**Seated trunk dynamometer: product brief**

**Who needs it and why**
- Rehabilitation clinics measure and train the trunk muscles of seated patients in three movements: bending forward and back, bending sideways, and turning.
- Our buyer is an integrator who fits each machine into one clinic's treatment room. The concrete floor there may be drilled.

**What it has to do**
- Take users of up to 200 kg. Seat and foot support each carry 2,000 N.
- Move the trunk 70° forward, 25° back, 35° to each side, and turn it 35° each way.
- Give 400 N m per movement in exercise with rests and 720 N m at peak. Drive speed up to 500°/s.
- Read torque to within 10 N m.
- Raise and lower the foot support under power by at least 250 mm.
- Hold the patient safely if power fails. Two helpers must then free the patient without tools.

**Site limits**
- Delivered upright through a door 1.1 m wide and 2.1 m high.
- Everything that moves stays in a bay 3.0 m by 2.5 m.
- At most 500 kg.
- Indoor use, wiped down with disinfectant every day.

**What it connects to**
- A separate control cabinet on a 230 V, 10 A outlet. It supplies 300 V DC for the main drives, and 24, 12 and 5 V for the rest.
- Its two cables, power and signal, each need an M32 × 1.5 panel socket.

**Business**
- 40 machines a year.
- Works cost at most €40,000, bought units included.
- The maker is a small machining and welding shop. Two fitters assemble, and there is €3,000 for tooling in all.

The designer's answer:

**Where the trunk turns, and where the drives can go**

Three movements need three powered axes, each with 720 N m at peak. The natural place for the flexion axis is through the lower spine, about 900 mm above the floor. But a drive with motor, gearing, brake and torque sensor comes out about 450 mm long. Put beside a seated user 500 mm wide, with a bearing on the far side, it fills the 1.1 m door and blocks the way onto the seat.

So I put the crossing of the flexion and side-bend axes low and behind, 410 mm behind the spine and 485 mm up. A lever rises from there behind the back and carries a padded harness. The price is that the lever doesn't turn with the trunk. The harness has to slide, roll and pitch on the lever, and the controller must work out the trunk's angle from the lever's encoders and a draw wire on the slide.

For rotation I can turn the lever under the chest or the seat under a held chest. Turning the lever means carrying two drives round. Turning the seat lets one drive stand inside the seat column, between its floor at 182 mm and the seat plate at 702 mm. The side-bend drive then stands on the fixed base. The footplate and knee supports swing with the seat, and the bay has room for that.

**One drive, made three times**

At 40 machines a year, three different drives would mean three short batches. One drive used three times gives 120 a year and one set of jigs, which serves the cost aim. Housings are turned from aluminium bar, since €3,000 buys no casting tools worth having.

A 59:1 cycloidal reducer and a disc-rotor servo come close to the numbers. With 10% lost in the gears, 13.6 N m × 59 × 0.9 = 722 N m at peak and 7.5 × 59 × 0.9 = 398 N m in exercise with rests. For 500°/s the motor runs at 83.3 × 59 = 4,920 rpm, its limit. A spring-applied brake of 24 N m on the motor shaft holds 24 × 59 = 1,416 N m at the output without power.

The torque sensor sits between reducer and output shaft. If it also carried the lever's weight, its reading would be wrong. The shaft therefore runs in two taper roller bearings 30212 of its own, and the reducer's output has no bearing and floats by 0.5 mm. The rotation drive has the worst overhang: about 2,500 N of user and footplate, 0.79 m out at the front rim, make 1.98 kN m. Over the 37 mm between the roller rows that is about 53 kN a bearing, against a static rating of about 110 kN.

The shaft is 42CrMo4, hobbed with a 20-tooth spline. Its neck of 43 mm, with the M16 hole in it, sees 47 MPa at 720 N m in torsion. Whether the M16 screw also clamps the hub firmly enough against the overhang must still be worked out.

Flexion and side bend end where a hardened pin meets the end of a covered groove, so no gap stands open to fingers. Each pin has three holes, so the range can be cut to suit the patient. Rotation ends on steel bushes in urethane sleeves.

**Lever and harness**

The lever is two S355 tubes, 38 × 6 mm, 392 mm apart. Only one is driven; the other runs on a self-aligning bearing. The driven tube alone would see 720 N m / 4,206 mm³ = 171 MPa at its welded root. A 12 mm web behind it brings that to about 50 MPa. The tubes rake back by 27° and then stand upright, to clear the lumbar pad when the lever comes forward.

The harness slides 384 mm on two 25 mm rods with four ball bushes. A lead screw sets its height over 160 mm, and a crossed roller bearing lets it roll by 30° each way. A spring balancer carries its weight and a gas spring its head. Its plates are aluminium, because every kilogram up here is held by the flexion drive.

**Holding the legs and pelvis**

The trunk can't be measured if the pelvis moves, so there are folding hip pads, a lap belt, and thigh rolls on a powered post. The footplate rides on two profile rails. A screw drive of 6,000 N with a wrap-spring brake lifts it by 300 mm, against about 2,500 N of user and plate.

The screw stands on a load cell. Rolls that come down on the thighs take load off the screw, so a motor-current limit would not see them, but the cell does.

The post leans on an actuator of 10,000 N. With the knee rolls at their highest, the post leant fully back and the legs pushing 1,500 N forward and 1,300 N up, it sees 1,525 N m / 0.225 m = 6.8 kN, too much for one of 6,000 N. Pins and mounts are worked out for the full 10 kN. The 12 mm pin in the post's tail then bends at 134 N m / 170 mm³ = 788 MPa, against a yield of 900. The post's two cheeks see 1,140 N m / 4,608 mm³ = 247 MPa at their elbow, so they are S355. At the footplate's end, pin and ribs see less.

**Frames, pads and cables**

Base, column and footplate are mostly laser-cut S235 plate and hollow section, welded and painted. The column's floor and rail plate are machined loose and bolted between the sides, so welding can't pull their seats out of true. Pads are routed plywood and foam under wipe-clean covers. Only the shoulder bolsters need a mould.

Cables enter at the front of the base through the two M32 sockets. Each drive gets one power and one signal cable, with a loop at each joint and sockets that can't be confused.

**Assembly and service**

The drives are built on the bench. The bearing cones are pressed onto the shaft before the reducer's case is there, with the sensor's solid rim on a tube anvil, so the pressing force bypasses its measuring web. Then the base takes the side-bend drive, cradle, flexion drive and lever. The column, with its own drive, is lowered on next, followed by footplate, knee post, pads and harness; whether two fitters manage is to be tried. In service, two screws open a drive's end cap to reach its amplifier board; in the column, the back cover comes off first.

**Check against the brief**

The model doesn't have harness and hip pads for 720 N m in rotation. The last of the weak spots holds up its release, as do the sums still open.

- User of 200 kg, 2,000 N on seat and footplate: to be tested. A step on the footplate's side edge, up to 305 mm from the lift's screw, twists the lift arm at 610 N m / 6,408 mm³ = 95 MPa in shear.
- Trunk range: met for a user whose armpits are 480 mm above the seat. One height setting gives 70° forward and 25° back, with the lever at 33° and −4°; beyond 45° forward the shoulder bars must be drawn out. Sideways, 17° of lever and 23° of roll give 40°. Rotation is 40° each way. Other body sizes are to be tested.
- 400 and 720 N m: missed in rotation, where the controller allows only 300 N m, which is more than a trunk gives. The buyer must say whether that is enough; if not, harness and hip pads have to be worked out for 720 N m. In the other two movements the calculation gives 398, just short, and 722: the reducer's real loss must be known, or the motor be stronger, before they are tested. At the end of flexion, weight leaves only 130 N m of the peak against a patient who pulls forward, so a spring to carry the lever must be worked out.
- 500°/s: met by the gearing, but the 10 A outlet gives full torque only up to about 130°/s, and with a patient it is missed, as the controller allows no more than 75°/s. Whether exercise must be faster is for the buyer to say, as the energy at the stops grows with the square of the speed; if so, the stops must be worked out for it.
- Torque within 10 N m: to be tested with weights.
- Foot support: met, 300 mm against 250.
- Power failure: the brakes hold, 1,416 N m against an estimated 590. One helper pulls a brake's hand release while another holds the lever. At the end of flexion that is 590 N m / 1.32 m = 447 N at its top, too much for one helper, so a way to free the patient with the brake closed must be worked out. To be tested.
- Door of 1.1 m by 2.1 m: met, 0.99 m wide with the hip pads open and 1.83 m high.
- Bay of 3.0 m by 2.5 m: met, about 2.15 m by 1.8 m with everything swept.
- Mass: met, about 414 kg of the 500 by adding up the pieces. That is well over the 360 kg I budgeted.
- Disinfectant: to be tested on covers and coatings.
- €40,000, and €3,000 for tooling: not costed. The common drive, plate work and catalogue units serve it. Parts, jigs and mould must be priced before release.

Weak spots, the last of which must go:
- At the end of flexion, lever, harness and a heavy user leaning in take an estimated 590 of the 720 N m. That is above the 400 N m for exercise, so the drive can't hold there for long. The controller therefore reckons the motor's heat from its current. While the motor can still lift the lever back, it brings the lever to rest and closes the brake, good for 1,416 N m.
- The shoulder bars come near the thighs, so flexion stops at 45° of trunk until they are drawn out.
- At the front the base is only 250 mm wide. With the seat turned, a heavy step on the footplate's rim can tip the machine, so four M12 floor anchors are compulsory.
- The places of the stop pins are not sensed, so a helper can leave one in the wrong hole. Before each patient gets in, the controller therefore runs the empty lever slowly to its stops, and refuses to start if they don't match the patient's range. For this run alone it lets the lever move with the harness locked, high on its slide. Whether the harness then clears the knee rolls must still be checked, and until it surely does, the machine can't be released.

design.py (build123d, millimetres) builds the pieces and their assembly, and ends with product, the parts list, where each made piece names the folder of its shop programs. Part 1 of 6:

FILE: design.py
"""Seated trunk dynamometer: three measuring drives, a powered footplate and knee post, and padded restraints."""

import math
from functools import cache

from build123d import *


# ---------------------------------------------------------------- sizes
# Base
BASE_W, BASE_FRONT, BASE_REAR, END_T = 250, -514, 860, 6  # the tubes' ends
TUBE_W, TUBE_H, TUBE_WALL, BASE_TOP = 40, 80, 4, 90
BASE_INNER = BASE_W / 2 - TUBE_W
BASE_MID = BASE_TOP - TUBE_H / 2
MOUNT_T, SKIM = 20, 1  # the foot bars and every plate that carries a drive or a hub, and the seat that is milled into it
FOOT_SEAT, FOOT_X, FOOT_YS, FOOT_BAR_W = 18, 103, (-470, 820), 50
FOOT_NOTCH = (FOOT_BAR_W + 0.4, FOOT_SEAT + MOUNT_T - BASE_TOP + TUBE_H)  # width and depth of the way for a foot bar through a tube
ANCHOR_X = 45  # the installer sets four M12 floor anchors through the foot bars
POST_X, POST_Y, POST_SIDE, POST_H = 290, 380, 40, 120  # the outriggers' feet
OUTRIGGER_L = POST_X - POST_SIDE / 2 - BASE_W / 2
EARTH_Y = FOOT_YS[0] - 12
COVER_T = 2
FRONT_DECK, REAR_DECK, DECK_INSET = (BASE_FRONT, -156), (105, 598), 24
DECK_BAR_Y, DECK_BAR_SIDE, DECK_BAR_SCREW_X = -280, 20, 66
INLETS, INLET_D = [(-55, 40), (55, 40)], 32  # x and height of the two sockets for the control cabinet

# Axes
HUB_Y, HUB_Z = 410, 485  # where the side-bend and flexion axes cross
SIDE_BEND = 7
# The lever pivots below and behind the spine, and so turns about half as far as the trunk: its ranges give the trunk 80 degrees forward,
# 30 back and 40 to each side. The controller works the trunk's angle out from the lever's encoders and the slide's draw wire.
ROTATION_RANGE, SIDE_RANGE, EXTENSION, FLEXION_RANGE, OVERRUN = 40, 20, 10, 40, 2
ROTATION_SETTINGS = (ROTATION_RANGE, 30, 20)  # the stops are moved to suit the patient
RATIO, RATED_TORQUE, TORQUE, SPEED = 59, 400, 720, 500

# Measuring drive, along its axis from the housing's face toward the output
DRIVE_D, PILOT_D, PILOT_PLAY, FACE_PCD = 216, 170, 0.24, 190
HOUSING_L, HOUSING_BORE, CHAMBER = 167, 166, -70
TAPER_BORE, TAPER_OD, TAPER_T, TAPER_INNER, TAPER_OUTER = 60, 110, 23.75, 22, 19  # ISO 355 bearing 30212
FRONT_SEAT, REAR_SEAT = -37, -50  # backs of the outer rings
N7, M5, DOWEL_GRIP = 0.03, 0.02, 0.02  # interference in a bearing's housing, on its shaft, and on a dowel
SEAL_D, SEAL_W = 90, 12  # DIN 3760 seal 90 x 110 x 12
FLANGE_D, FLANGE_FRONT, FLANGE_BACK, TORQUE_PCD = 124, -78, -96, 100
SPLINE_MODULE, SPLINE_TEETH, SPLINE_FROM, SPLINE_TO, SPLINE_PLAY = 2.5, 20, 14, 42, 0.06
NECK_D, NECK_FROM = 43, -7  # the hob's run-out
HUB_D, HUB_BACK, HUB_FACE, HUB_FLOOR, HUB_RECESS, HUB_PCD, HUB_FLANGE_T = 162, 3, 72, 44, 72, 120, 32
HUB_SEAT, DRIVE_SEAT = HUB_D + 2, DRIVE_D + 1
HUB_CHORD, FOOT_SCREWS, FOOT_SCREW_SEAT = 46, [(y, z) for y in (-36, 36) for z in (15, 57)], 56  # the flat that the lever is bolted to
SENSOR_BACK, SENSOR_PCD = -116, 54
REDUCER_D, REDUCER_FLANGE, REDUCER_BACK, REDUCER_PCD, REDUCER_PILOT = 145, -126, -163, 130, 70
ADAPTER_PCD, ADAPTER_STEP, MOTOR_FACE = 186, -173, -189
MOTOR_D, MOTOR_PILOT, MOTOR_PCD, MOTOR_BACK, MOTOR_FLAT = 184, 130, 165, -251, 70
BRAKE_D, BRAKE_PCD, BRAKE_BACK, ENCODER_PCD = 148, 132, -306, 52
INPUT_D, INPUT_FLOOR, INPUT_END, INPUT_SEAL_OD, INPUT_SEAL_W, INPUT_SEAL_Z = 40, -144, -183, 62, 7, -173  # the reducer's blind input hub, in a DIN 3760 seal 40 x 62 x 7
GREASE_Z, GREASE_ANGLES = -135, (0, 180)  # drain and filler, for DIN 906 plugs M10 x 1
KEY_ZS = (-158, -264)  # DIN 6885 keys 6 x 6 x 20 on the motor shaft
RELEASE_Z, RELEASE_TURN, RELEASE_BOSS, RELEASE_D, RELEASE_L = -275, 10, 95, 8, 80  # the brake's hand release
SHELL_BORE, END_RIM_Z, END_INSIDE, SHELL_END, END_FACE = 204, -317, -322, -332, -335
SHELL_SPIGOT = SHELL_BORE - 0.2
SHELL_SCREW_ZS, SHELL_SINK, SOCKET_Z, SOCKET_ANGLES = (-181, -324), 0.3, -290, (-45, 45)
CAP_D, CAP_H, CAP_TOP, CAP_SEAT, CAP_PCD, CAP_SCREW_R, CAP_BORE = 130, 40, 6, 6, 31, 52, 22
CAP_POST_L = CAP_H - CAP_TOP - 4
BOARD_SIZE, BOARD_HOLES, BOARD_T, BOARD_Z, BOARD_PORT, BOARD_PLUG_Y = (64, 76), (54, 66), 1.6, 18, 16, 29
READER_R, READER_PITCH = 73, 24
LEAD_THROUGH, LEAD_THROUGH_L, LEAD_WAY = (-78, 0), 8, 7  # the sensor leads leave the gear chamber at its top
# The torque flange's flat lead rolls in a U between the flange and the housing's bore. Its guide stands on three posts in the housing, and it is tied to a fourth, which is stacked on the first.
LOOP_Z, LOOP_BEND, LOOP_POST_R, LOOP_POST_ANGLES, LOOP_POST_L, LOOP_STUD_L = -106, 20, 76.5, (160, 250, 335), 25, 8
LOOP_GUIDE_Z = CHAMBER - LOOP_POST_L - COVER_T
OUTLET_ANGLE, OUTLET_SWEEP, OUTLET_WAY = 90, 24, 13  # the flange's lead outlet, and the guide's notch that passes over it
TRUNNION_D, IDLE_BEARING, IDLE_OD, IDLE_W = 40, -361, 80, 23  # self-aligning bearing 2208
IDLE_D, IDLE_FROM, IDLE_TO = 195, -337, -386
TRUNNION_END = IDLE_BEARING - IDLE_W
FLEXION_X = 165  # the flexion drive's face
BUFFER_D, STOP_D, STOP_H, STOP_SEAT, STOP_RECESS, STOP_FOOT, STOP_FOOT_D = 50, 26, 48, 35, 19, 5, 46  # a stop is a steel bush in a urethane sleeve
STOP_R = 160  # of the rotation's stops
# Side bend and flexion end where one of two pins meets the end of a covered groove; each hole further out takes a step off the range on its side
STOP_PIN_PLAY, STOP_GROOVE_PLAY, STOP_GROOVE_DEPTH, STOP_SETTINGS = 0.1, 0.5, 12, 3
SIDE_STOP_R, SIDE_STOP_HOME, SIDE_STOP_STEP, SIDE_PIN_D, SIDE_PIN_L = 150, 4, 7, 12, 30
FLEXION_STOP_R, FLEXION_STOP_HOME, FLEXION_STOP_STEP, FLEXION_PIN_D, FLEXION_PIN_L = 70, 9, 16, 14, 80
SIDE_GROOVE_W, FLEXION_GROOVE_W = SIDE_PIN_D + STOP_GROOVE_PLAY, FLEXION_PIN_D + STOP_GROOVE_PLAY
STOP_BLOCK_W, STOP_BLOCK_T = 34, 50

# Cradle
RING_X, RING_OD, RING_FOOT, RING_SCREW, RING_LUG, RING_LUG_T, RING_GAP = 80, 244, 126, 75, 130, 24, 3
# The caps' lugs stay apart from the saddles', so the pinch screws are tightened to 15 N m only, with thread locker.
RING_BORE, RING_FOOT_W = DRIVE_D + 0.04, 2 * RING_SCREW + 40
RING_KEY, RING_KEY_SINK = (16, 10, 40), 6  # DIN 6885; it takes the flexion torque into the cradle
RING_TOOLING = [(88, -84), (88, 84)]  # it is screwed to the mill's table here
RING_KEY_Z, RING_KEYWAY = RING_X - FLEXION_X, DRIVE_D / 2 - RING_KEY_SINK + RING_KEY[1] + 0.3
PEDESTAL_W, PEDESTAL_Y = 236, HUB_Y + RING_FOOT + MOUNT_T + HUB_FACE  # its width and its rear face
SHACKLE_HOLES, SHACKLE_HOLE_D, EYE_BOLT_HOLES = [(-90, 110), (90, 110)], 20, [(-100, -72), (100, -72)]  # for lifting: in the pedestal, and under the seat

# Column and footplate lift
COLUMN_FRONT, COLUMN_REAR, COLUMN_TOP, COLUMN_R, SIDE_T = -233, 120, 702, 108, 8
FLOOR_TOP = BASE_TOP + MOUNT_T + HUB_FACE
FLOOR_UNDER = FLOOR_TOP - MOUNT_T
COLUMN_INNER = BASE_W / 2 - SIDE_T
COVER_SCREW_Z, COVER_SCREW_Y, BACK_SCREW_ZS = 206, -108, (200, 420, 625)
STOP_BUTTON, PANEL_T, PANEL_D = (75, 610), 4, 52  # a 22 mm operator clamps 1 to 6
PANEL_TOOLING = [(STOP_BUTTON[0], STOP_BUTTON[1] + s * 60) for s in (1, -1)]  # the side is screwed to the mill's table here
RAIL_PLATE_Y, RAIL_PLATE_T, RAIL_SINK, RAIL_X, RAIL_MID, RAIL_L, RAIL_PITCH = -125, 15, 1, 70, 440, 500, 60
RAIL_W, RAIL_H, BLOCK_H, BLOCK_HOLES, BLOCK_ZS = 20, 17.5, 30, (32, 36), (280, 375)  # size 20 profile rail, ISO 12090
BLOCK_W, BLOCK_L, BLOCK_SINK, LIFT_PLATE_T, LIFT_ARM_T = 44, 77.5, 0.5, 15, 20
BLOCK_SEAT_X = RAIL_X - BLOCK_W / 2 - 1
LIFT_PLATE_Y = RAIL_PLATE_Y + RAIL_SINK - BLOCK_H + BLOCK_SINK
LIFT_DOWN, LIFT_UP = 50, 250
ARM_BOLTS = [(y, 270) for y in (-345, -390, -435)]
SPINDLE_X, SPINDLE_Y, LIFT_MOTOR_X, LIFT_CASE_H, LIFT_MOTOR_TOP = -45, -305, 40, 38, 471
SPINDLE_FLATS, SPINDLE_SINK, LEAD_X, LEAD_HOLE = 17, MOUNT_T, 33, 16
CELL_D, CELL_H, CELL_PCD = 64, 22, 50  # the load cell that the spindle stands on
SPINDLE_SLOT, FLOOR_REAR = (SPINDLE_FLATS + 0.2, 32, 6), 82
FLOOR_SCREW_YS, RAIL_PLATE_SCREW_ZS = range(-175, 66, 60), range(215, 666, 90)  # floor and rail plate are finished as loose plates and bolted between the sides
FLOOR_DOWEL_D, FLOOR_DOWEL_L, FLOOR_DOWEL_YS = 8, 20, (-145, 35)  # two dowels in each side take the seat's tipping moment into the floor
LIFT_SCREWS = [(x, SPINDLE_Y + y) for x in (-64, 50) for y in (-19, 19)]
LIFT_CABLE_Z = 535
CLIP_Y, CLIP_REACH, CLIP_T, ARM_CLIP_Z, SIDE_CLIP_Z = -183, 12, 6, 345, 440  # the lift's cable stands in a loop between two clips
SEAT_PLATE_T, SEAT_SCREWS = 10, [(x, y) for x in (-155, 155) for y in (-68, 68)]
SEAT_Z, SEAT_Y = COLUMN_TOP + SEAT_PLATE_T, -71
FRAME_T, FRAME_FOOT, LUMBAR_Z, LUMBAR_SCREWS = 15, 650, 927, [(x, y) for x in (-38, 38) for y in (-65, 65)]
FRAME_WINDOW, FRAME_WINDOW_Z, EAR_BLEND = (40, 190), 895, 15

# Footplate
PLATE_W, PLATE_CENTRE, PLATE_TOP, TREAD_T, DECK_T = 520, -530, 300, 3, 5
DECK_TOP = PLATE_TOP - TREAD_T
DECK_UNDER = DECK_TOP - DECK_T
RIM_T, RIM_LOW, RIM_END, RIM_SLOT_ANGLE = 4, 248, -145, 26
DECK_R = PLATE_W / 2 - RIM_T
HEEL_Y, HEEL_TOP, HEEL_BEND, NOTCH_X, NOTCH_Y = -130, 372, 5, 130, -240
RIB_T, HORN_Y, CROSS_RIB_T, CROSS_RIB_YS = 10, -698, 6, (-246, -480)
SHIM_T, WRENCH_HOLE = 1, 28
RIB_IN = LIFT_ARM_T / 2 + SHIM_T
RIB_OUT = RIB_IN + RIB_T
GROOVE_W, GROOVE_DEPTH, GROOVE_PITCH = 4, 1, 20  # between the tread's ribs

# Knee post, from its pivot: x, toward the patient, along the post
PIVOT, POST_LEAN, POST_RANGE = (-835, 382), 8, (-5, 18)
PIVOT_D, POST_HUB_D, POST_HUB_BORE, POST_HUB_L, CHEEK_T = 25, 90, 28, 56.6, 6
TAIL, TAIL_BAR, ACTUATOR_EYE = (53, -235), (-10, -85), (-528, 195)
ACTUATOR_SHUT, PIN_D = 270, 12
PIN_HOLE = PIN_D + 0.2
SLEEVE_SIDE, SLEEVE_WALL, SLEEVE_FROM, SLEEVE_TO = 60, 6, 185, 455
# Post tube, stem and socket are precision tube, EN 10305-5; the liners are milled to the measured sizes of each lot, with this play.
STEM_SIDE, STEM_WALL, STEM_FROM, LINER_L, LINER_PLAY, LINER_ZS = 40, 5, 122, 30, 0.3, (265, 440)
WIPER_T, CHEEK_SCREW_Z = 3, 107
PLUNGER_Z, STEM_STOP_Z, STEM_DOWN, STEM_UP, STEM_STEP = 292, 340, 75, 125, 25
PLUNGER_THREAD, PLUNGER_TRAVEL, STOP_BOSS_H = 26, 8, 8
BOSS_H = PLUNGER_THREAD + 0.5 - (SLEEVE_SIDE - STEM_SIDE) / 2
SOCKET_AT, SOCKET_TILT, SOCKET_L = 572, 12, 80
AXLE_FRONT, AXLE_PITCH, AXLE_D, COLLAR_D, COLLAR_L, KNEE_PLATE_T = -60, 270, 25, 40, 13, 4
KNEE_REACH = AXLE_PITCH - COLLAR_D - SOCKET_L
KNEE_STEP, DOG_D, DOG_L, CLAMP_TURN = 25, 8, 6, 1440  # the clamp rod's tip enters the beam
KNEE_PLATE_X = STEM_SIDE / 2 + COLLAR_L
ROLL_FROM, CORE_D, CORE_END, CLAMP_ROD_L, CLAMP_THREAD = 88, 32, 239, 190, 36
KNOB_HUB_D, KNOB_BORE, KNOB_SPIGOT_L, KNOB_PIN_D, KNOB_PIN_Z = 14, 8, 12, 3, 6  # a cross pin through the star knob turns the clamp rod both ways
KNEE_SCREWS, KNEE_RIM_SCREWS = [(60, -40), (60, 40), (210, 0)], [(-20, -70), (-20, 70)]

# Hip pads, from their pivots: along the arm, toward the hip
HIP_X, HIP_Z, HIP_OPEN, HIP_RANGE, HIP_DISC = 256, 772, 34, 96, 80  # shut, the pads are 370 apart at the hip joints and 260 at the iliac crests
HIP_ARM_T, HIP_PIN_D, HIP_STOP_R, HIP_STOP_AT = 12, 30, 28, -100
HIP_PAD_AT, HIP_PAD_BACK, HIP_PAD_Y, HIP_PLATE_T, HIP_PLATE_FRONT = 150, -69, -40, 8, -142
HIP_WINDOW, HIP_WINDOW_AT = (130, 50), (-42, 90)  # it lightens the plate behind the pad
HIP_SCREWS, BELT_LUG_T = [(0, -50), (0, 50)], 8
ROSETTE_D, ROSETTE_T = 46, 4  # toothed rings between arm and frame
HIP_ARM_Y = COLUMN_REAR - 2 * ROSETTE_T - HIP_ARM_T
BELT_EYE, BELT_W, BELT_T, BELT_ANCHOR, BELT_LONG, BELT_SHORT = (34, -13), 48, 3, 30, 320, 196

# Lever, from the axes' crossing: x, backward, up
LEVER_X, LEVER_D, LEVER_WALL, LEVER_FOOT, LEVER_SCREW_R = 196, 38, 6, 48, 62
LEVER_RAKE, LEVER_BACK, LEVER_BEND = 27, 265, 300  # the backward bow keeps 25 clear of the lumbar pad at the flexion stop
WEB_T, WEB_DEPTH, WEB_TAPER_FROM, WEB_TIP = 12, 60, 200, 4  # behind the driven rail, from its axis
HOOK_FROM, HOOK_R, HOOK_L = 1240, 76, 60
CROSS_BAR, CROSS_ZS, TIE_D, TIE_ZS = (20, 40), (618, 1163), 14, (525, 1265)
GUIDE_X, GUIDE_D, HOLDER_H, HOLDER_T, HOLDER_PITCH = 93, 25, 35, 24, 56  # shaft support SK25
GUIDE_Y = LEVER_BACK - CROSS_BAR[0] / 2 - HOLDER_H
PAN_X, PAN_FROM, PAN_TO, PAN_LIP, PAN_POST_X, PAN_POST_L = 190, 600, 1256, 62, 160, 75
PAN_Y = LEVER_BACK + CROSS_BAR[0] / 2 + PAN_POST_L
BALANCER_AT, WIRE_SENSOR_AT = (-40, 1172), (-142, 1118)
CORD_POST_D, CORD_POST_L, CORD_NECK_D, CORD_NECK_L, TIES_AT = 25, 120, 14, 6, (250, 430)

# Harness, from its pitch axis: x, backward, up
PITCH_Y, PITCH_Z, PITCH, PITCH_STEP, PITCH_RANGE = -150, 780, 18, 27, (-45, 30)
BUSH_H, BUSH_L, BUSH_HOLES, BUSH_PITCH, SLIDE_PLATE_T = 30, 67, (60, 40), 70, 20  # four self-aligning ball bushes in housings
CARRIAGE_Z, CARRIAGE_HALF, SLIDE_PLATE_Y = 35, (BUSH_PITCH + BUSH_L) / 2, GUIDE_Y - BUSH_H - SLIDE_PLATE_T
CORD_Y = GUIDE_Y - BUSH_H + CORD_POST_L - CORD_NECK_L / 2
# The slide is locked by a plunger in a strip that stands on edge beside the right guide rod
STRIP_X, STRIP_T, STRIP_W, LOCK_Y, LOCK_STEP, LOCK_SCREW_PITCH = 136, 6, 24, 212, 25, 32
LOCK_X = STRIP_X + STRIP_T + 0.5
# A lead screw lowers the harness on the carriage to the patient's height: with the arm rolls' tops only 420 above the seat, 170 of the slide is still left for extension.
HEIGHT_TRAVEL, HEIGHT_RAIL_X, HEIGHT_RAIL_L, LONG_BLOCK_L, LONG_BLOCK_HOLES = 160, 42, 260, 92, (32, 50)  # size 20 profile rails
HEIGHT_LEAD, NUT_SIDE, NUT_DEPTH, NUT_SCREW_X, SCREW_BEARING_L = 4, 36, 28, 13, 40  # Tr16 x 4
# The harness rolls on the saddle, so that it can tilt further than the lever in side bend
SADDLE_T, SADDLE_SEAT_D, SADDLE_HALF = 25, 78, (94, 68)
ROLLER_BORE, ROLLER_RACE, ROLLER_OD, ROLLER_W, ROLLER_PCDS = 55, 85, 120, 15, (65, 105)  # crossed roller bearing
ROLL_PLATE_T, ROLL_RANGE, ROLL_PLUNGER_X, ROLL_STOP_X = 20, 30, 80, -76
SADDLE_Y = SLIDE_PLATE_Y - BLOCK_H
SADDLE_SEAT = SADDLE_T + 0.5 + PLUNGER_THREAD - ROLL_PLATE_T - ROLLER_W
HARNESS_ARM_L = SADDLE_Y - SADDLE_SEAT - ROLLER_W - ROLL_PLATE_T - PITCH_Y
HARNESS_ARM_W, BARREL_D, BARREL_PCD, PITCH_STOP_R, PITCH_STOP_D, PITCH_STOP_L, LUG_R, LUG_GROOVE = 60, 60, 40, 43, 10, 80, 60, 9
PITCH_STOP_AT, PITCH_SWEEP = PITCH + sum(PITCH_RANGE) / 2, PITCH_RANGE[1] - PITCH_RANGE[0]
# A gas spring carries the head: 15 N m with the trunk upright and 16.5 at 45 degrees
GAS_X, GAS_CRANK, GAS_EYE, GAS_POST_L, GAS_OPEN, GAS_STROKE = -52, 48, (215, -10), 15, 245, 80
ARM_SCREWS = [(x, z) for x in (-17, 17) for z in (-28, 28)]
PITCH_BUSH_D, PITCH_BUSH_L, PITCH_FLANGE_D, PITCH_FLANGE_T = 65, 20, 73, 2
HEAD_T, HEAD_BACK, HEAD_X, LUG_SCREW = 15, -60, 160, 14
LUG_X = HARNESS_ARM_W / 2 + PITCH_FLANGE_T + 0.1
CROSS_ROD_D, CROSS_ROD_Y, CROSS_ROD_Z, CROSS_ROD_END = 16, -45, 33, 337
ROD_BORE, ROD_WAY, ROD_BLOCK_BACK, CHEST_BELT_W = CROSS_ROD_D + 0.1, CROSS_ROD_D + 2, CROSS_ROD_Y + 16, 35
BACK_PAD_Z, BACK_SCREWS = 8, [(-100, 0), (100, 0)]
SLIDER_W, SLIDER_H, ARM_AXLE_L, SET_COLLAR_W = 64, 96, 212, 12
ARM_ROLL_X = CROSS_ROD_END - SLIDER_W / 2
ARM_TRAVEL = CROSS_ROD_END - SLIDER_W - HEAD_X - SET_COLLAR_W
SHOULDER_X, SHOULDER_Z, SHOULDER_D, SHOULDER_ROOT, SHOULDER_TAIL = 120, 178, 25, -88, 94
SHOULDER_R, SHOULDER_ARC, BOLSTER_D, BOLSTER_EDGE = 330, 71, 86, 20
SHOULDER_OUT = {1: 30, -1: 102}
BAR_RING_D, BAR_RING_T, BAR_RING_PINS = 54, 6, [(0, -21), (0, 21)]  # toothed rings between bar and head plate
CLAMP_HALF, CLAMP_L, CLAMP_TOP, CLAMP_SCREW_Y = 26, 50, 34, 23
CLAMP_MOUNT, CLAMP_STOP = (16.5, -16), (17.4, 14.6)
BAR_SENSOR_GAP, BAR_SENSOR_L = 0.5, 30
SLIDE_DOWN = PITCH_Z + CARRIAGE_Z - CARRIAGE_HALF - CROSS_ZS[0] - HOLDER_T / 2
SLIDE_UP = CROSS_ZS[1] - HOLDER_T / 2 - PITCH_Z - CARRIAGE_Z - CARRIAGE_HALF


def corners(length, width, radius):
    """The four corner circles of a rounded rectangle."""
    return tuple((x * (length / 2 - radius), y * (width / 2 - radius), radius) for x, y in ((1, -1), (1, 1), (-1, 1), (-1, -1)))


# Upholstery: outline as circles, thickness, edge radius, screw places, through holes
SKIN, PLY_T, WRAP, TEE_BARREL = 1, 15, 18, 10
PADS = {
    "seat": (corners(420, 358, 60), 53, 22, [(x, y - SEAT_Y) for x, y in SEAT_SCREWS], []),
    "lumbar": (corners(325, 260, 30), 60, 20, LUMBAR_SCREWS, []),
    "back": (corners(325, 125, 28), 55, 20, BACK_SCREWS, []),
    "hip": (corners(180, 190, 26), 64, 14, HIP_SCREWS, []),
    "knee": (((0, 0, 102), (AXLE_PITCH, 0, 66)), 49, 22, [], [(0, 0), (AXLE_PITCH, 0)]),
}
ROLLS = {"thigh": (116, CORE_END + SKIN - ROLL_FROM, 14), "arm": (82, 230, 18)}  # diameter, length, edge radius

# ---------------------------------------------------------------- features
UP, DOWN = (Align.CENTER, Align.CENTER, Align.MIN), (Align.CENTER, Align.CENTER, Align.MAX)
X, Y, Z = Vector(1, 0, 0), Vector(0, 1, 0), Vector(0, 0, 1)
SIDES = (1, -1)
THREAD_PITCH = {3: 0.5, 4: 0.7, 5: 0.8, 6: 1, 8: 1.25, 10: 1.5, 12: 1.75, 16: 2}
TAP_DRILL = {3: 2.5, 4: 3.3, 5: 4.2, 6: 5, 8: 6.8, 10: 8.5, 12: 10.2, 16: 14}
CLEARANCE = {3: 3.4, 4: 4.5, 5: 5.5, 6: 6.6, 8: 9, 10: 11, 12: 13.5, 16: 17.5}
CAP_HEAD = {3: 5.5, 4: 7, 5: 8.5, 6: 10, 8: 13, 10: 16, 12: 18, 16: 24}
KEY_SIZE = {3: 2.5, 4: 3, 5: 4, 6: 5, 8: 6, 10: 8, 12: 10, 16: 14}


def sin(angle):
    return math.sin(math.radians(angle))


def cos(angle):
    return math.cos(math.radians(angle))


def polar(radius, angle):
    return radius * cos(angle), radius * sin(angle)


def at(x, y, z, way=Z):
    """A place on a face; way points out of the face."""
    return Location(Plane((x, y, z), z_dir=way))


def on_face(points, z, way=Z):
    return [at(x, y, z, way) for x, y in points]


def circle_of(pcd, count, start=0):
    return [polar(pcd / 2, start + 360 * k / count) for k in range(count)]


def radial(radius, angles, z):
    return [at(*polar(radius, a), z, (cos(a), sin(a), 0)) for a in angles]


def drill(d, depth, places):
    with Locations(*places):
        Cylinder(d / 2, depth, align=DOWN, mode=Mode.SUBTRACT)


def tap_blind(d, depth, places):
    drill(d, depth, places)
    drill(TAP_DRILL[d], depth + 3 * THREAD_PITCH[d], places)


def counterbore(d, depth, places):
    drill(CLEARANCE[d], depth, places)
    drill(CAP_HEAD[d] + 1.5, d + 1, places)


def countersink(d, depth, places, head=None):
    head = head or 2.24 * d
    drill(CLEARANCE[d], depth, places)
    with Locations(*places):
        Cone(d / 2, head / 2, (head - d) / 2, align=DOWN, mode=Mode.SUBTRACT)


def rod(d, low, high, mode=Mode.ADD, x=0, y=0):
    with Locations((x, y, low)):
        Cylinder(d / 2, high - low, align=UP, mode=mode)


def block(x0, x1, y0, y1, z0, z1, mode=Mode.ADD):
    with Locations(((x0 + x1) / 2, (y0 + y1) / 2, (z0 + z1) / 2)):
        Box(abs(x1 - x0), abs(y1 - y0), abs(z1 - z0), mode=mode)


def outline(*points):
    """A polygon; a third number rounds that corner."""
    with BuildSketch() as sketch:
        Polygon(*[p[:2] for p in points], align=None)
        for x, y, radius in (p for p in points if len(p) > 2):
            fillet(sketch.vertices().sort_by_distance((x, y, 0))[0], radius)
    return sketch.sketch


def mirrored(*points):
    """The right half of an outline, from the bottom up, completed by its left half."""
    return outline(*points, *[(-p[0], *p[1:]) for p in reversed(points)])


def hull(*circles):
    """The outline stretched round circles (x, y, radius), given anticlockwise."""
    pairs = list(zip(circles, circles[1:] + circles[:1]))
    normals = [math.degrees(math.atan2(b[1] - a[1], b[0] - a[0]) - math.acos((a[2] - b[2]) / math.dist(a[:2], b[:2]))) for a, b in pairs]
    with BuildSketch() as sketch:
        with BuildLine():
            for (a, b), normal, following in zip(pairs, normals, normals[1:] + normals[:1]):
                Line(Vector(a[:2]) + polar(a[2], normal), Vector(b[:2]) + polar(b[2], normal))
                CenterArc(b[:2], b[2], normal, (following - normal) % 360)
        make_face()
    return sketch.sketch


def arc_slot(centre, radius, start, sweep, width):
    with BuildSketch() as sketch:
        SlotArc(Edge.make_three_point_arc(*[Vector(centre) + polar(radius, start + sweep * k) for k in (0, 0.5, 1)]), width)
    return sketch.sketch


def chamfered(profile):
    """The corners of a turned profile (radius, z); a third number chamfers that corner."""
    points = []
    for before, corner, after in zip(profile[-1:] + profile[:-1], profile, profile[1:] + profile[:1]):
        here = Vector(corner[:2])
        points += [here + (Vector(other[:2]) - here).normalized() * corner[2] for other in (before, after)] if len(corner) > 2 else [here]
    return [(p.X, p.Y) for p in points]


def section(profile):
    with BuildSketch(Plane.XZ) as sketch:
        Polygon(*chamfered(profile), align=None)
    return sketch.sketch


def sleeve(d, bore, length, edge=0.5):
    """The profile of a plain turned sleeve; without a bore, of a pin."""
    inside = (edge,) if bore else ()
    return [(bore / 2, 0, *inside), (d / 2, 0, edge), (d / 2, length, edge), (bore / 2, length, *inside)]


def box_section(width, height, wall):
    """Cold-formed hollow section, EN 10219."""
    with BuildSketch() as sketch:
        RectangleRounded(width, height, 2 * wall)
        RectangleRounded(width - 2 * wall, height - 2 * wall, wall, mode=Mode.SUBTRACT)
    return sketch.sketch


def spline_points(root, tip, thicker):
    """The outline of the involute spline, 20 degrees, with a tooth on +X."""
    pitch_r = SPLINE_MODULE * SPLINE_TEETH / 2
    base_r = pitch_r * cos(20)
    involute = lambda r: math.tan(a := math.acos(min(base_r / r, 1))) - a
    half = lambda r: math.degrees((math.pi * SPLINE_MODULE / 2 + thicker) / (2 * pitch_r) + involute(pitch_r) - involute(r))
    flank = [root, base_r, pitch_r - 0.5, pitch_r + 1, tip]
    return [polar(r, 360 * k / SPLINE_TEETH + side * half(r)) for k in range(SPLINE_TEETH) for side in (-1, 1) for r in flank[::-side]]


def turned(profile):
    with BuildPart() as piece:
        revolve(section(profile), Axis.Z)
    return piece.part


def contact_angle(radius, gap):
    """The angle between two round things on one circle when their centres are gap apart."""
    return 2 * math.degrees(math.asin(gap / 2 / radius))


FACE_SCREWS, HUB_SCREWS, HUB_DOWELS = circle_of(FACE_PCD, 8, 22.5), circle_of(HUB_PCD, 8, 22.5), circle_of(HUB_PCD, 2)
ADAPTER_SCREWS, REDUCER_SCREWS, MOTOR_SCREWS = circle_of(ADAPTER_PCD, 8, 22.5), circle_of(REDUCER_PCD, 12, 15), circle_of(MOTOR_PCD, 4, 45)
TORQUE_SCREWS, SENSOR_SCREWS, BRAKE_SCREWS = circle_of(TORQUE_PCD, 8, 22.5), circle_of(SENSOR_PCD, 8), circle_of(BRAKE_PCD, 3, 60)
ENCODER_SCREWS, CAP_BASE_SCREWS, CAP_SCREWS = circle_of(ENCODER_PCD, 2, 90), circle_of(CAP_PCD, 4, 45), circle_of(2 * CAP_SCREW_R, 2, 90)
BOARD_SCREWS = [(x * BOARD_HOLES[0] / 2, y * BOARD_HOLES[1] / 2) for x in SIDES for y in SIDES]
READER_SCREWS, SHELL_ANGLES = [(-READER_R, s * READER_PITCH / 2) for s in SIDES], (45, 135, 225, 315)
LOOP_POSTS, CELL_SCREWS = [polar(LOOP_POST_R, a) for a in LOOP_POST_ANGLES], circle_of(CELL_PCD, 4, 45)
ROTATION_HOLES = [polar(STOP_R, s * (a + OVERRUN + contact_angle(STOP_R, BUFFER_D)) - 90) for a in ROTATION_SETTINGS for s in SIDES]
SIDE_HOLES = [polar(SIDE_STOP_R, s * (SIDE_STOP_HOME + k * SIDE_STOP_STEP) - 90) for k in range(STOP_SETTINGS) for s in SIDES]
FLEXION_HOLES = [polar(FLEXION_STOP_R, s * (FLEXION_STOP_HOME + k * FLEXION_STOP_STEP) + 180) for k in range(STOP_SETTINGS) for s in SIDES]
SIDE_SWEEP, FLEXION_SWEEP = 2 * (SIDE_RANGE + OVERRUN + SIDE_STOP_HOME), EXTENSION + FLEXION_RANGE + 2 * (OVERRUN + FLEXION_STOP_HOME)
SIDE_GROOVE = ((0, 0), SIDE_STOP_R, -90 - SIDE_SWEEP / 2, SIDE_SWEEP)
FLEXION_GROOVE = ((0, 0), FLEXION_STOP_R, -LEVER_RAKE - EXTENSION - OVERRUN - FLEXION_STOP_HOME, FLEXION_SWEEP)
STOP_BLOCK_SCREWS = [polar(SIDE_STOP_R, a - 90) for a in (-20, 0, 20)]
COLUMN_SCREWS = [(y, FLOOR_UNDER + MOUNT_T / 2) for y in FLOOR_SCREW_YS] + [(RAIL_PLATE_Y + RAIL_PLATE_T / 2, z) for z in RAIL_PLATE_SCREW_ZS]
FLOOR_DOWELS = [(y, FLOOR_UNDER + MOUNT_T / 2) for y in FLOOR_DOWEL_YS]
RAIL_HOLES, HEIGHT_RAIL_HOLES = ([RAIL_PITCH * k for k in range(-half, half + 1)] for half in (4, 2))
BLOCK_SCREWS = [(s * RAIL_X + x * BLOCK_HOLES[0] / 2, z + y * BLOCK_HOLES[1] / 2) for s in SIDES for z in BLOCK_ZS for x in SIDES for y in SIDES]
BUSHES = [(s * GUIDE_X, CARRIAGE_Z - z * BUSH_PITCH / 2) for s in SIDES for z in SIDES]
BUSH_SCREWS = [(x + i * BUSH_HOLES[0] / 2, z + k * BUSH_HOLES[1] / 2) for x, z in BUSHES for i in SIDES for k in SIDES]
LOCK_SCREWS = [(LOCK_X + PLUNGER_THREAD / 2, CARRIAGE_Z + s * LOCK_SCREW_PITCH / 2) for s in SIDES]
HEIGHT_RAIL_SCREWS = [(s * HEIGHT_RAIL_X, z - HEIGHT_TRAVEL / 2) for s in SIDES for z in HEIGHT_RAIL_HOLES]
NUT_SCREWS = [(s * NUT_SCREW_X, 0) for s in SIDES]
SCREW_BEARING_SCREWS = [(x, (NUT_SIDE + SCREW_BEARING_L) / 2 + s * 12) for x, _ in NUT_SCREWS for s in SIDES]
SADDLE_SCREWS = [(s * HEIGHT_RAIL_X + x * LONG_BLOCK_HOLES[0] / 2, z * LONG_BLOCK_HOLES[1] / 2) for s in SIDES for x in SIDES for z in SIDES]
INNER_RING_SCREWS, OUTER_RING_SCREWS = circle_of(ROLLER_PCDS[0], 8, 22.5), circle_of(ROLLER_PCDS[1], 8)
CORD_POSTS = [(BALANCER_AT[0], 0), (WIRE_SENSOR_AT[0], 0)]
PAN_SCREWS = [(s * PAN_POST_X, z) for s in SIDES for z in CROSS_ZS]
PAN_UNIT_SCREWS = [(x + s * pitch, z) for (x, z), pitch in ((BALANCER_AT, 40), (WIRE_SENSOR_AT, 14)) for s in SIDES]
LUG_SCREWS = [(s * x, z * LUG_SCREW) for s in SIDES for x in (LUG_X + HEAD_T / 2, HEAD_X - HEAD_T / 2) for z in SIDES]
SHOULDER_SCREWS = [(s * SHOULDER_X + x * CLAMP_MOUNT[0], SHOULDER_Z + CLAMP_MOUNT[1]) for s in SIDES for x in SIDES]
RING_PINS = [(s * SHOULDER_X + x, SHOULDER_Z + z) for s in SIDES for x, z in BAR_RING_PINS]
BARREL_SCREWS, CROSS_RODS = circle_of(BARREL_PCD, 4, 45), [(CROSS_ROD_Y, s * CROSS_ROD_Z) for s in SIDES]
DECK_SCREWS = {ends: [(s * (BASE_W - TUBE_W) / 2, y) for s in SIDES for y in (ends[0] + DECK_INSET, ends[1] - DECK_INSET)] for ends in (FRONT_DECK, REAR_DECK)}
DECK_PORTS = {FRONT_DECK: [(55, -200)], REAR_DECK: [(0, 175), (0, 520)]}
DECK_BAR_SCREWS = [(s * DECK_BAR_SCREW_X, DECK_BAR_Y) for s in SIDES]
COLUMN_PORT = (92, -205)


# ---------------------------------------------------------------- base
def make_base_tube():
    with BuildPart() as tube:
        extrude(box_section(TUBE_W, TUBE_H, TUBE_WALL), BASE_REAR - BASE_FRONT)
        drill(4, TUBE_WALL, [at(0, TUBE_H / 2, BASE_REAR - y, Y) for screws in DECK_SCREWS.values() for _, y in screws[:2]])
        with Locations(*[(0, -TUBE_H / 2, BASE_REAR - y) for y in FOOT_YS]):
            Box(TUBE_W, 2 * FOOT_NOTCH[1], FOOT_NOTCH[0], mode=Mode.SUBTRACT)
    return tube.part


def end_plate(inlets):
    with BuildPart() as plate:
        with BuildSketch():
            with Locations((0, BASE_MID + COVER_T / 2)):
                RectangleRounded(BASE_W, TUBE_H + COVER_T, 6)
        extrude(amount=END_T)
        if inlets:
            drill(INLET_D + 0.4, END_T, on_face(inlets, END_T))
    return plate.part


def make_front_plate():
    return end_plate(INLETS)


def make_rear_plate():
    return end_plate([])


def make_foot_bar():
    with BuildPart() as bar:
        block(-BASE_W / 2, BASE_W / 2, -FOOT_BAR_W / 2, FOOT_BAR_W / 2, 0, MOUNT_T)
        drill(16, MOUNT_T, on_face([(s * FOOT_X, 0) for s in SIDES], MOUNT_T))
        drill(CLEARANCE[12], MOUNT_T, on_face([(s * ANCHOR_X, 0) for s in SIDES], MOUNT_T))
        tap_blind(6, 12, [at(0, EARTH_Y - FOOT_YS[0], MOUNT_T)])
    return bar.part


def make_deck_bar():
    with BuildPart() as bar:
        Box(2 * BASE_INNER, DECK_BAR_SIDE, DECK_BAR_SIDE, align=DOWN)
        tap_blind(6, 12, on_face([(x, 0) for x, _ in DECK_BAR_SCREWS], 0))
    return bar.part


def make_outrigger():
    with BuildPart() as tube:
        extrude(box_section(POST_SIDE, 60, TUBE_WALL), OUTRIGGER_L)
        drill(4.5, TUBE_WALL, [at(0, -30, OUTRIGGER_L / 2, -Y)])  # vent
    return tube.part


def make_foot_post():
    with BuildPart() as post:
        Box(POST_SIDE, POST_SIDE, POST_H, align=UP)
        tap_blind(16, 44, [at(0, 0, 0, -Z)])
    return post.part


def make_hub_plate():
    ears = [(*ROTATION_HOLES[k], BUFFER_D / 2) for k in (1, -1, -2, 0)]
    with BuildPart() as plate:
        with BuildSketch():
            add(hull(*ears, *[(s * (BASE_W / 2 - 6), HUB_SEAT / 2 + 2, 6) for s in SIDES]))
            Circle(HUB_RECESS / 2, mode=Mode.SUBTRACT)
        extrude(amount=MOUNT_T)
        drill(HUB_SEAT, SKIM, [at(0, 0, MOUNT_T)])
        drill(CLEARANCE[10], MOUNT_T, on_face(HUB_SCREWS, MOUNT_T))
        drill(10.02, MOUNT_T, on_face([(y, x) for x, y in HUB_DOWELS], MOUNT_T))
        drill(12, MOUNT_T, on_face(ROTATION_HOLES, MOUNT_T))
    return plate.part


def make_pedestal():
    with BuildPart() as plate:
        with BuildSketch():
            add(mirrored((BASE_INNER, FOOT_SEAT - HUB_Z), (BASE_INNER, -195, 60), (PEDESTAL_W / 2, -140, 30), (PEDESTAL_W / 2, PEDESTAL_W / 2, PEDESTAL_W / 2 - 2)))
            for x, y in SHACKLE_HOLES:
                add(hull((0, 0, PILOT_D / 2), (x, y, PEDESTAL_W / 2 - abs(x) - 1)))
            Circle(PILOT_D / 2, mode=Mode.SUBTRACT)
            with Locations(*SHACKLE_HOLES):
                Circle(SHACKLE_HOLE_D / 2, mode=Mode.SUBTRACT)
            with Locations((0, -300)):
                SlotOverall(240, 90, rotation=90, mode=Mode.SUBTRACT)  # cable way
        extrude(amount=MOUNT_T)
        drill(CLEARANCE[10], MOUNT_T, on_face(FACE_SCREWS, MOUNT_T))
        drill(SIDE_PIN_D, MOUNT_T, on_face(SIDE_HOLES, MOUNT_T))
        drill(DRIVE_SEAT, SKIM, [at(0, 0, 0, -Z)])
    return plate.part


def make_gusset():
    with BuildPart() as plate:
        with BuildSketch():
            add(outline((0, 0), (150, 0, 4), (150, 60, 20), (22, 310, 8), (0, 310)))
        extrude(amount=10)
    return plate.part


def base_deck(ends):
    with BuildPart() as sheet:
        with BuildSketch():
            add(mirrored((BASE_W / 2 - 4, ends[0], 3), (BASE_W / 2 - 4, ends[1], 3)))
        extrude(amount=COVER_T)
        drill(CLEARANCE[4], COVER_T, on_face(DECK_SCREWS[ends], COVER_T))
        drill(40, COVER_T, on_face(DECK_PORTS[ends], COVER_T))
    return sheet.part


def make_front_deck():
    with BuildPart() as sheet:
        add(base_deck(FRONT_DECK))
        drill(CLEARANCE[6], COVER_T, on_face(DECK_BAR_SCREWS, COVER_T))
        drill(20, COVER_T, [at(SPINDLE_X, SPINDLE_Y, COVER_T)])  # the driver's way to the lift spindle's screw
    return sheet.part


def make_rear_deck():
    return base_deck(REAR_DECK)


# ---------------------------------------------------------------- measuring drive
TAPER_SEAT, TAPER_JOURNAL = (TAPER_OD - N7) / 2, (TAPER_BORE + M5) / 2
GEAR_HOUSING = [(TAPER_SEAT, 2, 1), ((PILOT_D - PILOT_PLAY) / 2, 2, 0.5), ((PILOT_D - PILOT_PLAY) / 2, 0), (DRIVE_D / 2, 0, 1.5), (DRIVE_D / 2, -HOUSING_L, 0.5), (HOUSING_BORE / 2, -HOUSING_L, 1),
                (HOUSING_BORE / 2, CHAMBER), (TAPER_SEAT, CHAMBER, 1), (TAPER_SEAT, REAR_SEAT), (50, REAR_SEAT), (50, FRONT_SEAT), (TAPER_SEAT, FRONT_SEAT)]
SPLINE_TIP = SPLINE_MODULE * (SPLINE_TEETH / 2 + 1)
SPLINE_BORE = SPLINE_MODULE * (SPLINE_TEETH / 2 - 0.8)
OUTPUT_SHAFT = [(0, SPLINE_TO), (SPLINE_TIP, SPLINE_TO, 1), (SPLINE_TIP, SPLINE_FROM), (NECK_D / 2, SPLINE_FROM), (NECK_D / 2, NECK_FROM), (TAPER_JOURNAL, NECK_FROM, 1),
                (TAPER_JOURNAL, REAR_SEAT - TAPER_T), (37, REAR_SEAT - TAPER_T),
                (37, FLANGE_FRONT), (FLANGE_D / 2, FLANGE_FRONT, 1), (FLANGE_D / 2, FLANGE_BACK, 1), (38, FLANGE_BACK, 0.5), (38, FLANGE_BACK + 3), (0, FLANGE_BACK + 3)]
OUTPUT_HUB, LEVER_DRUM = ([(HUB_RECESS / 2, HUB_FACE, 1), (HUB_D / 2, HUB_FACE, 2), (HUB_D / 2, back, 1), (SEAL_D / 2, back), (SEAL_D / 2, -SEAL_W, 1.5), (37, -SEAL_W), (37, FRONT_SEAT + TAPER_T),
                           (TAPER_JOURNAL + 0.02, FRONT_SEAT + TAPER_T, 1), (TAPER_JOURNAL + 0.02, SPLINE_FROM), (SPLINE_BORE, SPLINE_FROM), (SPLINE_BORE, HUB_FLOOR), (HUB_RECESS / 2, HUB_FLOOR)]
                          for back in (HUB_FACE - HUB_FLANGE_T, HUB_BACK))

# The spacer is turned long, and ground for its own drive to the gap measured between the two cones less 0.03; the screw's force then goes through it, not through the rollers.
SPACER_D, SPACER_BORE, SPACER_L, SPACER_STOCK = 70, TAPER_BORE + 0.2, FRONT_SEAT - REAR_SEAT + 2 * (TAPER_T - TAPER_INNER), 0.4
HUB_WASHER = sleeve(HUB_RECESS - 2, CLEARANCE[16], 10)
MOTOR_ADAPTER = [(REDUCER_PILOT / 2, REDUCER_BACK, 0.5), (HOUSING_BORE / 2 - 0.03, REDUCER_BACK, 0.5), (HOUSING_BORE / 2 - 0.03, -HOUSING_L), (DRIVE_D / 2, -HOUSING_L, 0.5), (DRIVE_D / 2, ADAPTER_STEP, 0.5),
                 (SHELL_SPIGOT / 2, ADAPTER_STEP), (SHELL_SPIGOT / 2, MOTOR_FACE, 1), (MOTOR_PILOT / 2, MOTOR_FACE, 0.5), (MOTOR_PILOT / 2, MOTOR_FACE + 3.5),
                 ((INPUT_SEAL_OD - N7) / 2, MOTOR_FACE + 3.5, 1), ((INPUT_SEAL_OD - N7) / 2, INPUT_SEAL_Z), (27, INPUT_SEAL_Z), (27, REDUCER_BACK - 6), (REDUCER_PILOT / 2, REDUCER_BACK - 6)]
MOTOR_SHELL = [(SHELL_BORE / 2, ADAPTER_STEP, 0.5), (DRIVE_D / 2, ADAPTER_STEP, 0.5), (DRIVE_D / 2, SHELL_END, 0.5), (SHELL_BORE / 2, SHELL_END, 0.5)]
END_RIM = [(CAP_BORE / 2, END_INSIDE, 2), (86, END_INSIDE), (86, END_RIM_Z, 1), (SHELL_SPIGOT / 2, END_RIM_Z, 0.5), (SHELL_SPIGOT / 2, SHELL_END), (DRIVE_D / 2, SHELL_END), (DRIVE_D / 2, END_FACE, 1)]
END_PLATE = END_RIM + [(CAP_BORE / 2, END_FACE, 1)]
TRUNNION_PLATE = END_RIM + [(25, END_FACE), (25, IDLE_BEARING), ((TRUNNION_D + M5) / 2, IDLE_BEARING), ((TRUNNION_D + M5) / 2, TRUNNION_END, 0.5), (CAP_BORE / 2, TRUNNION_END, 0.5)]
CAP_BASE = [(CAP_BORE / 2, 0, 0.5), (24, 0, 0.5), (24, CAP_SEAT - 2), (CAP_D / 2, CAP_SEAT - 2, 0.5), (CAP_D / 2, CAP_SEAT), (CAP_D / 2 - 3.1, CAP_SEAT), (CAP_D / 2 - 3.1, CAP_SEAT + 4, 0.5), (CAP_BORE / 2, CAP_SEAT + 4, 0.5)]
CAP = [(CAP_D / 2 - 3, 0, 0.5), (CAP_D / 2, 0, 0.5), (CAP_D / 2, CAP_H, 3), (0, CAP_H), (0, CAP_H - CAP_TOP), (CAP_D / 2 - 3, CAP_H - CAP_TOP)]
IDLE_HUB = [(33, IDLE_FROM, 1), (IDLE_D / 2, IDLE_FROM, 1), (IDLE_D / 2, IDLE_TO, 1.5), ((IDLE_OD - N7) / 2, IDLE_TO, 1), ((IDLE_OD - N7) / 2, IDLE_BEARING), (33, IDLE_BEARING)]
BUFFER = sleeve(BUFFER_D, STOP_D + 0.1, STOP_H - STOP_FOOT - 0.5)
STOP_BUSH = [(6.5, 0, 0.5), (STOP_FOOT_D / 2, 0, 0.5), (STOP_FOOT_D / 2, STOP_FOOT, 0.5), (STOP_D / 2, STOP_FOOT), (STOP_D / 2, STOP_H, 0.5), (STOP_RECESS / 2, STOP_H), (STOP_RECESS / 2, STOP_SEAT), (6.5, STOP_SEAT)]
RAIL_AXIS_Z = LEVER_X - FLEXION_X
IDLE_AXIS_Z = -LEVER_X - FLEXION_X
RELEASE_TRAVEL = DRIVE_D / 2 * math.tan(math.radians(RELEASE_TURN))


def make_gear_housing():
    with BuildPart() as housing:
        revolve(section(GEAR_HOUSING), Axis.Z)
        tap_blind(10, 24, on_face(FACE_SCREWS, 0))
        with BuildSketch(Plane.XY.offset(2)):  # the flexion's stop pins run here, under the lever hub
            add(arc_slot(*FLEXION_GROOVE, FLEXION_GROOVE_W))
        extrude(amount=-STOP_GROOVE_DEPTH, mode=Mode.SUBTRACT)
        drill(10, 11, radial(DRIVE_D / 2, GREASE_ANGLES, GREASE_Z))  # M10 x 1
        drill(9, 28, radial(DRIVE_D / 2, GREASE_ANGLES, GREASE_Z))
        with BuildSketch(Plane((0, DRIVE_D / 2, RING_KEY_Z), x_dir=Z, z_dir=Y)):  # keyseat, P9
            SlotOverall(RING_KEY[2], RING_KEY[0] - 0.04)
        extrude(amount=-RING_KEY_SINK, mode=Mode.SUBTRACT)
        tap_blind(8, 20, on_face(ADAPTER_SCREWS, -HOUSING_L, -Z))
        tap_blind(3, 7, on_face(READER_SCREWS, CHAMBER, -Z))
        tap_blind(4, LOOP_STUD_L + 2, on_face(LOOP_POSTS, CHAMBER, -Z))
    return housing.part


def make_output_shaft():
    with BuildPart() as shaft:
        revolve(section(OUTPUT_SHAFT), Axis.Z)
        with BuildSketch(Plane.XY.offset(SPLINE_FROM)):
            Circle(SPLINE_TIP + 1)
            Polygon(*spline_points(SPLINE_TIP - 2.25 * SPLINE_MODULE, SPLINE_TIP + 0.05, 0), align=None, mode=Mode.SUBTRACT)
        extrude(amount=SPLINE_TO - SPLINE_FROM, mode=Mode.SUBTRACT)
        counterbore(10, FLANGE_FRONT - FLANGE_BACK, on_face(TORQUE_SCREWS, FLANGE_FRONT))
        tap_blind(16, 32, [at(0, 0, SPLINE_TO)])
    return shaft.part


HUB_SPLINE = spline_points(SPLINE_BORE - 0.3, SPLINE_TIP + 0.4, SPLINE_PLAY)


def splined_hub(profile):
    with BuildPart() as hub:
        revolve(section(profile), Axis.Z)
        with BuildSketch(Plane.XY.offset(SPLINE_FROM)):
            Polygon(*HUB_SPLINE, align=None)
        extrude(amount=HUB_FLOOR - SPLINE_FROM, mode=Mode.SUBTRACT)
    return hub.part


def make_output_hub():
    with BuildPart() as hub:
        add(splined_hub(OUTPUT_HUB))
        tap_blind(10, 24, on_face(HUB_SCREWS, HUB_FACE))
        drill(10 - DOWEL_GRIP, 17, on_face(HUB_DOWELS, HUB_FACE))
    return hub.part


def make_lever_hub():
    with BuildPart() as hub:
        add(splined_hub(LEVER_DRUM))
        block(HUB_CHORD, HUB_D, -HUB_D, HUB_D, 0, HUB_FACE, Mode.SUBTRACT)
        tap_blind(10, 18, [at(HUB_CHORD, y, z, X) for y, z in FOOT_SCREWS])
        drill(FLEXION_PIN_D, HUB_FACE - HUB_BACK, on_face(FLEXION_HOLES, HUB_FACE))
    return hub.part


def make_lever_foot():  # it completes the lever hub's round
    with BuildPart() as foot:
        with BuildSketch(Plane.XY.offset(HUB_BACK)):
            Circle(HUB_D / 2)
            add(outline((HUB_CHORD, -61), (HUB_D, -61), (HUB_D, 61), (HUB_CHORD, 61)), mode=Mode.INTERSECT)
        extrude(amount=HUB_FACE - HUB_BACK)
        drill(LEVER_D + 0.2, HUB_D / 2, [at(HUB_D / 2, 0, RAIL_AXIS_Z, X)])
        screws = [at(HUB_D / 2, y, z, X) for y, z in FOOT_SCREWS]
        drill(CLEARANCE[10], HUB_D / 2, screws)
        drill(CAP_HEAD[10] + 1.5, HUB_D / 2 - FOOT_SCREW_SEAT, screws)
    return foot.part


def make_preload_spacer():
    return turned(sleeve(SPACER_D, SPACER_BORE, SPACER_L))


def make_hub_washer():
    return turned(HUB_WASHER)


def make_motor_adapter():  # it closes the gear chamber, with anaerobic sealant on its flange
    with BuildPart() as adapter:
        revolve(section(MOTOR_ADAPTER), Axis.Z)
        tap_blind(8, 15, on_face(REDUCER_SCREWS, REDUCER_BACK))
        counterbore(8, -HOUSING_L - MOTOR_FACE, on_face(ADAPTER_SCREWS, MOTOR_FACE, -Z))
        tap_blind(10, 15.5, on_face(MOTOR_SCREWS, MOTOR_FACE, -Z))
        for d, depth in ((12, LEAD_THROUGH_L + 3), (10.5, LEAD_THROUGH_L + 7.5), (LEAD_WAY, REDUCER_BACK - MOTOR_FACE)):  # M12 x 1.5
            drill(d, depth, [at(*LEAD_THROUGH, MOTOR_FACE, -Z)])
        tap_blind(5, 8, radial(SHELL_BORE / 2, SHELL_ANGLES, SHELL_SCREW_ZS[0]))
    return adapter.part


def make_loop_guide():  # it keeps the torque flange's lead off the encoder ring
    with BuildPart() as guide:
        with BuildSketch():
            Circle(HOUSING_BORE / 2 - 0.5)
            Circle(FLANGE_D / 2 + 1, mode=Mode.SUBTRACT)
            add(arc_slot((0, 0), FLANGE_D / 2 + 1, OUTLET_ANGLE - OUTLET_SWEEP / 2, OUTLET_SWEEP, OUTLET_WAY), mode=Mode.SUBTRACT)
            with Locations((-HOUSING_BORE / 2, 0)):
                SlotOverall(20, 8, mode=Mode.SUBTRACT)  # the reader's lead
        extrude(amount=COVER_T)
        drill(CLEARANCE[4], COVER_T, on_face(LOOP_POSTS, COVER_T))
    return guide.part


def make_motor_shell():
    wall = (DRIVE_D - SHELL_BORE) / 2
    with BuildPart() as shell:
        revolve(section(MOTOR_SHELL), Axis.Z)
        countersink(5, wall + 1, [p for z in SHELL_SCREW_ZS for p in radial(DRIVE_D / 2, SHELL_ANGLES, z)], head=11.2 + 2 * SHELL_SINK)
        drill(20, wall + 2, radial(DRIVE_D / 2, SOCKET_ANGLES, SOCKET_Z))  # M20 x 1.5
        with BuildSketch(Plane((DRIVE_D / 2, 0, RELEASE_Z - RELEASE_TRAVEL / 2), x_dir=Z, z_dir=X)):  # for the hand release; it faces down
            SlotCenterToCenter(RELEASE_TRAVEL - 0.3, RELEASE_D + 0.4)
        extrude(amount=-wall - 1, mode=Mode.SUBTRACT)
    return shell.part


def shell_end(profile, face):
    with BuildPart() as plate:
        revolve(section(profile), Axis.Z)
        tap_blind(5, 8, radial(SHELL_BORE / 2, SHELL_ANGLES, SHELL_SCREW_ZS[1]))
        tap_blind(4, 8, on_face(CAP_BASE_SCREWS, face, -Z))
    return plate.part


def make_end_plate():
    return shell_end(END_PLATE, END_FACE)


def make_trunnion_plate():
    return shell_end(TRUNNION_PLATE, TRUNNION_END)
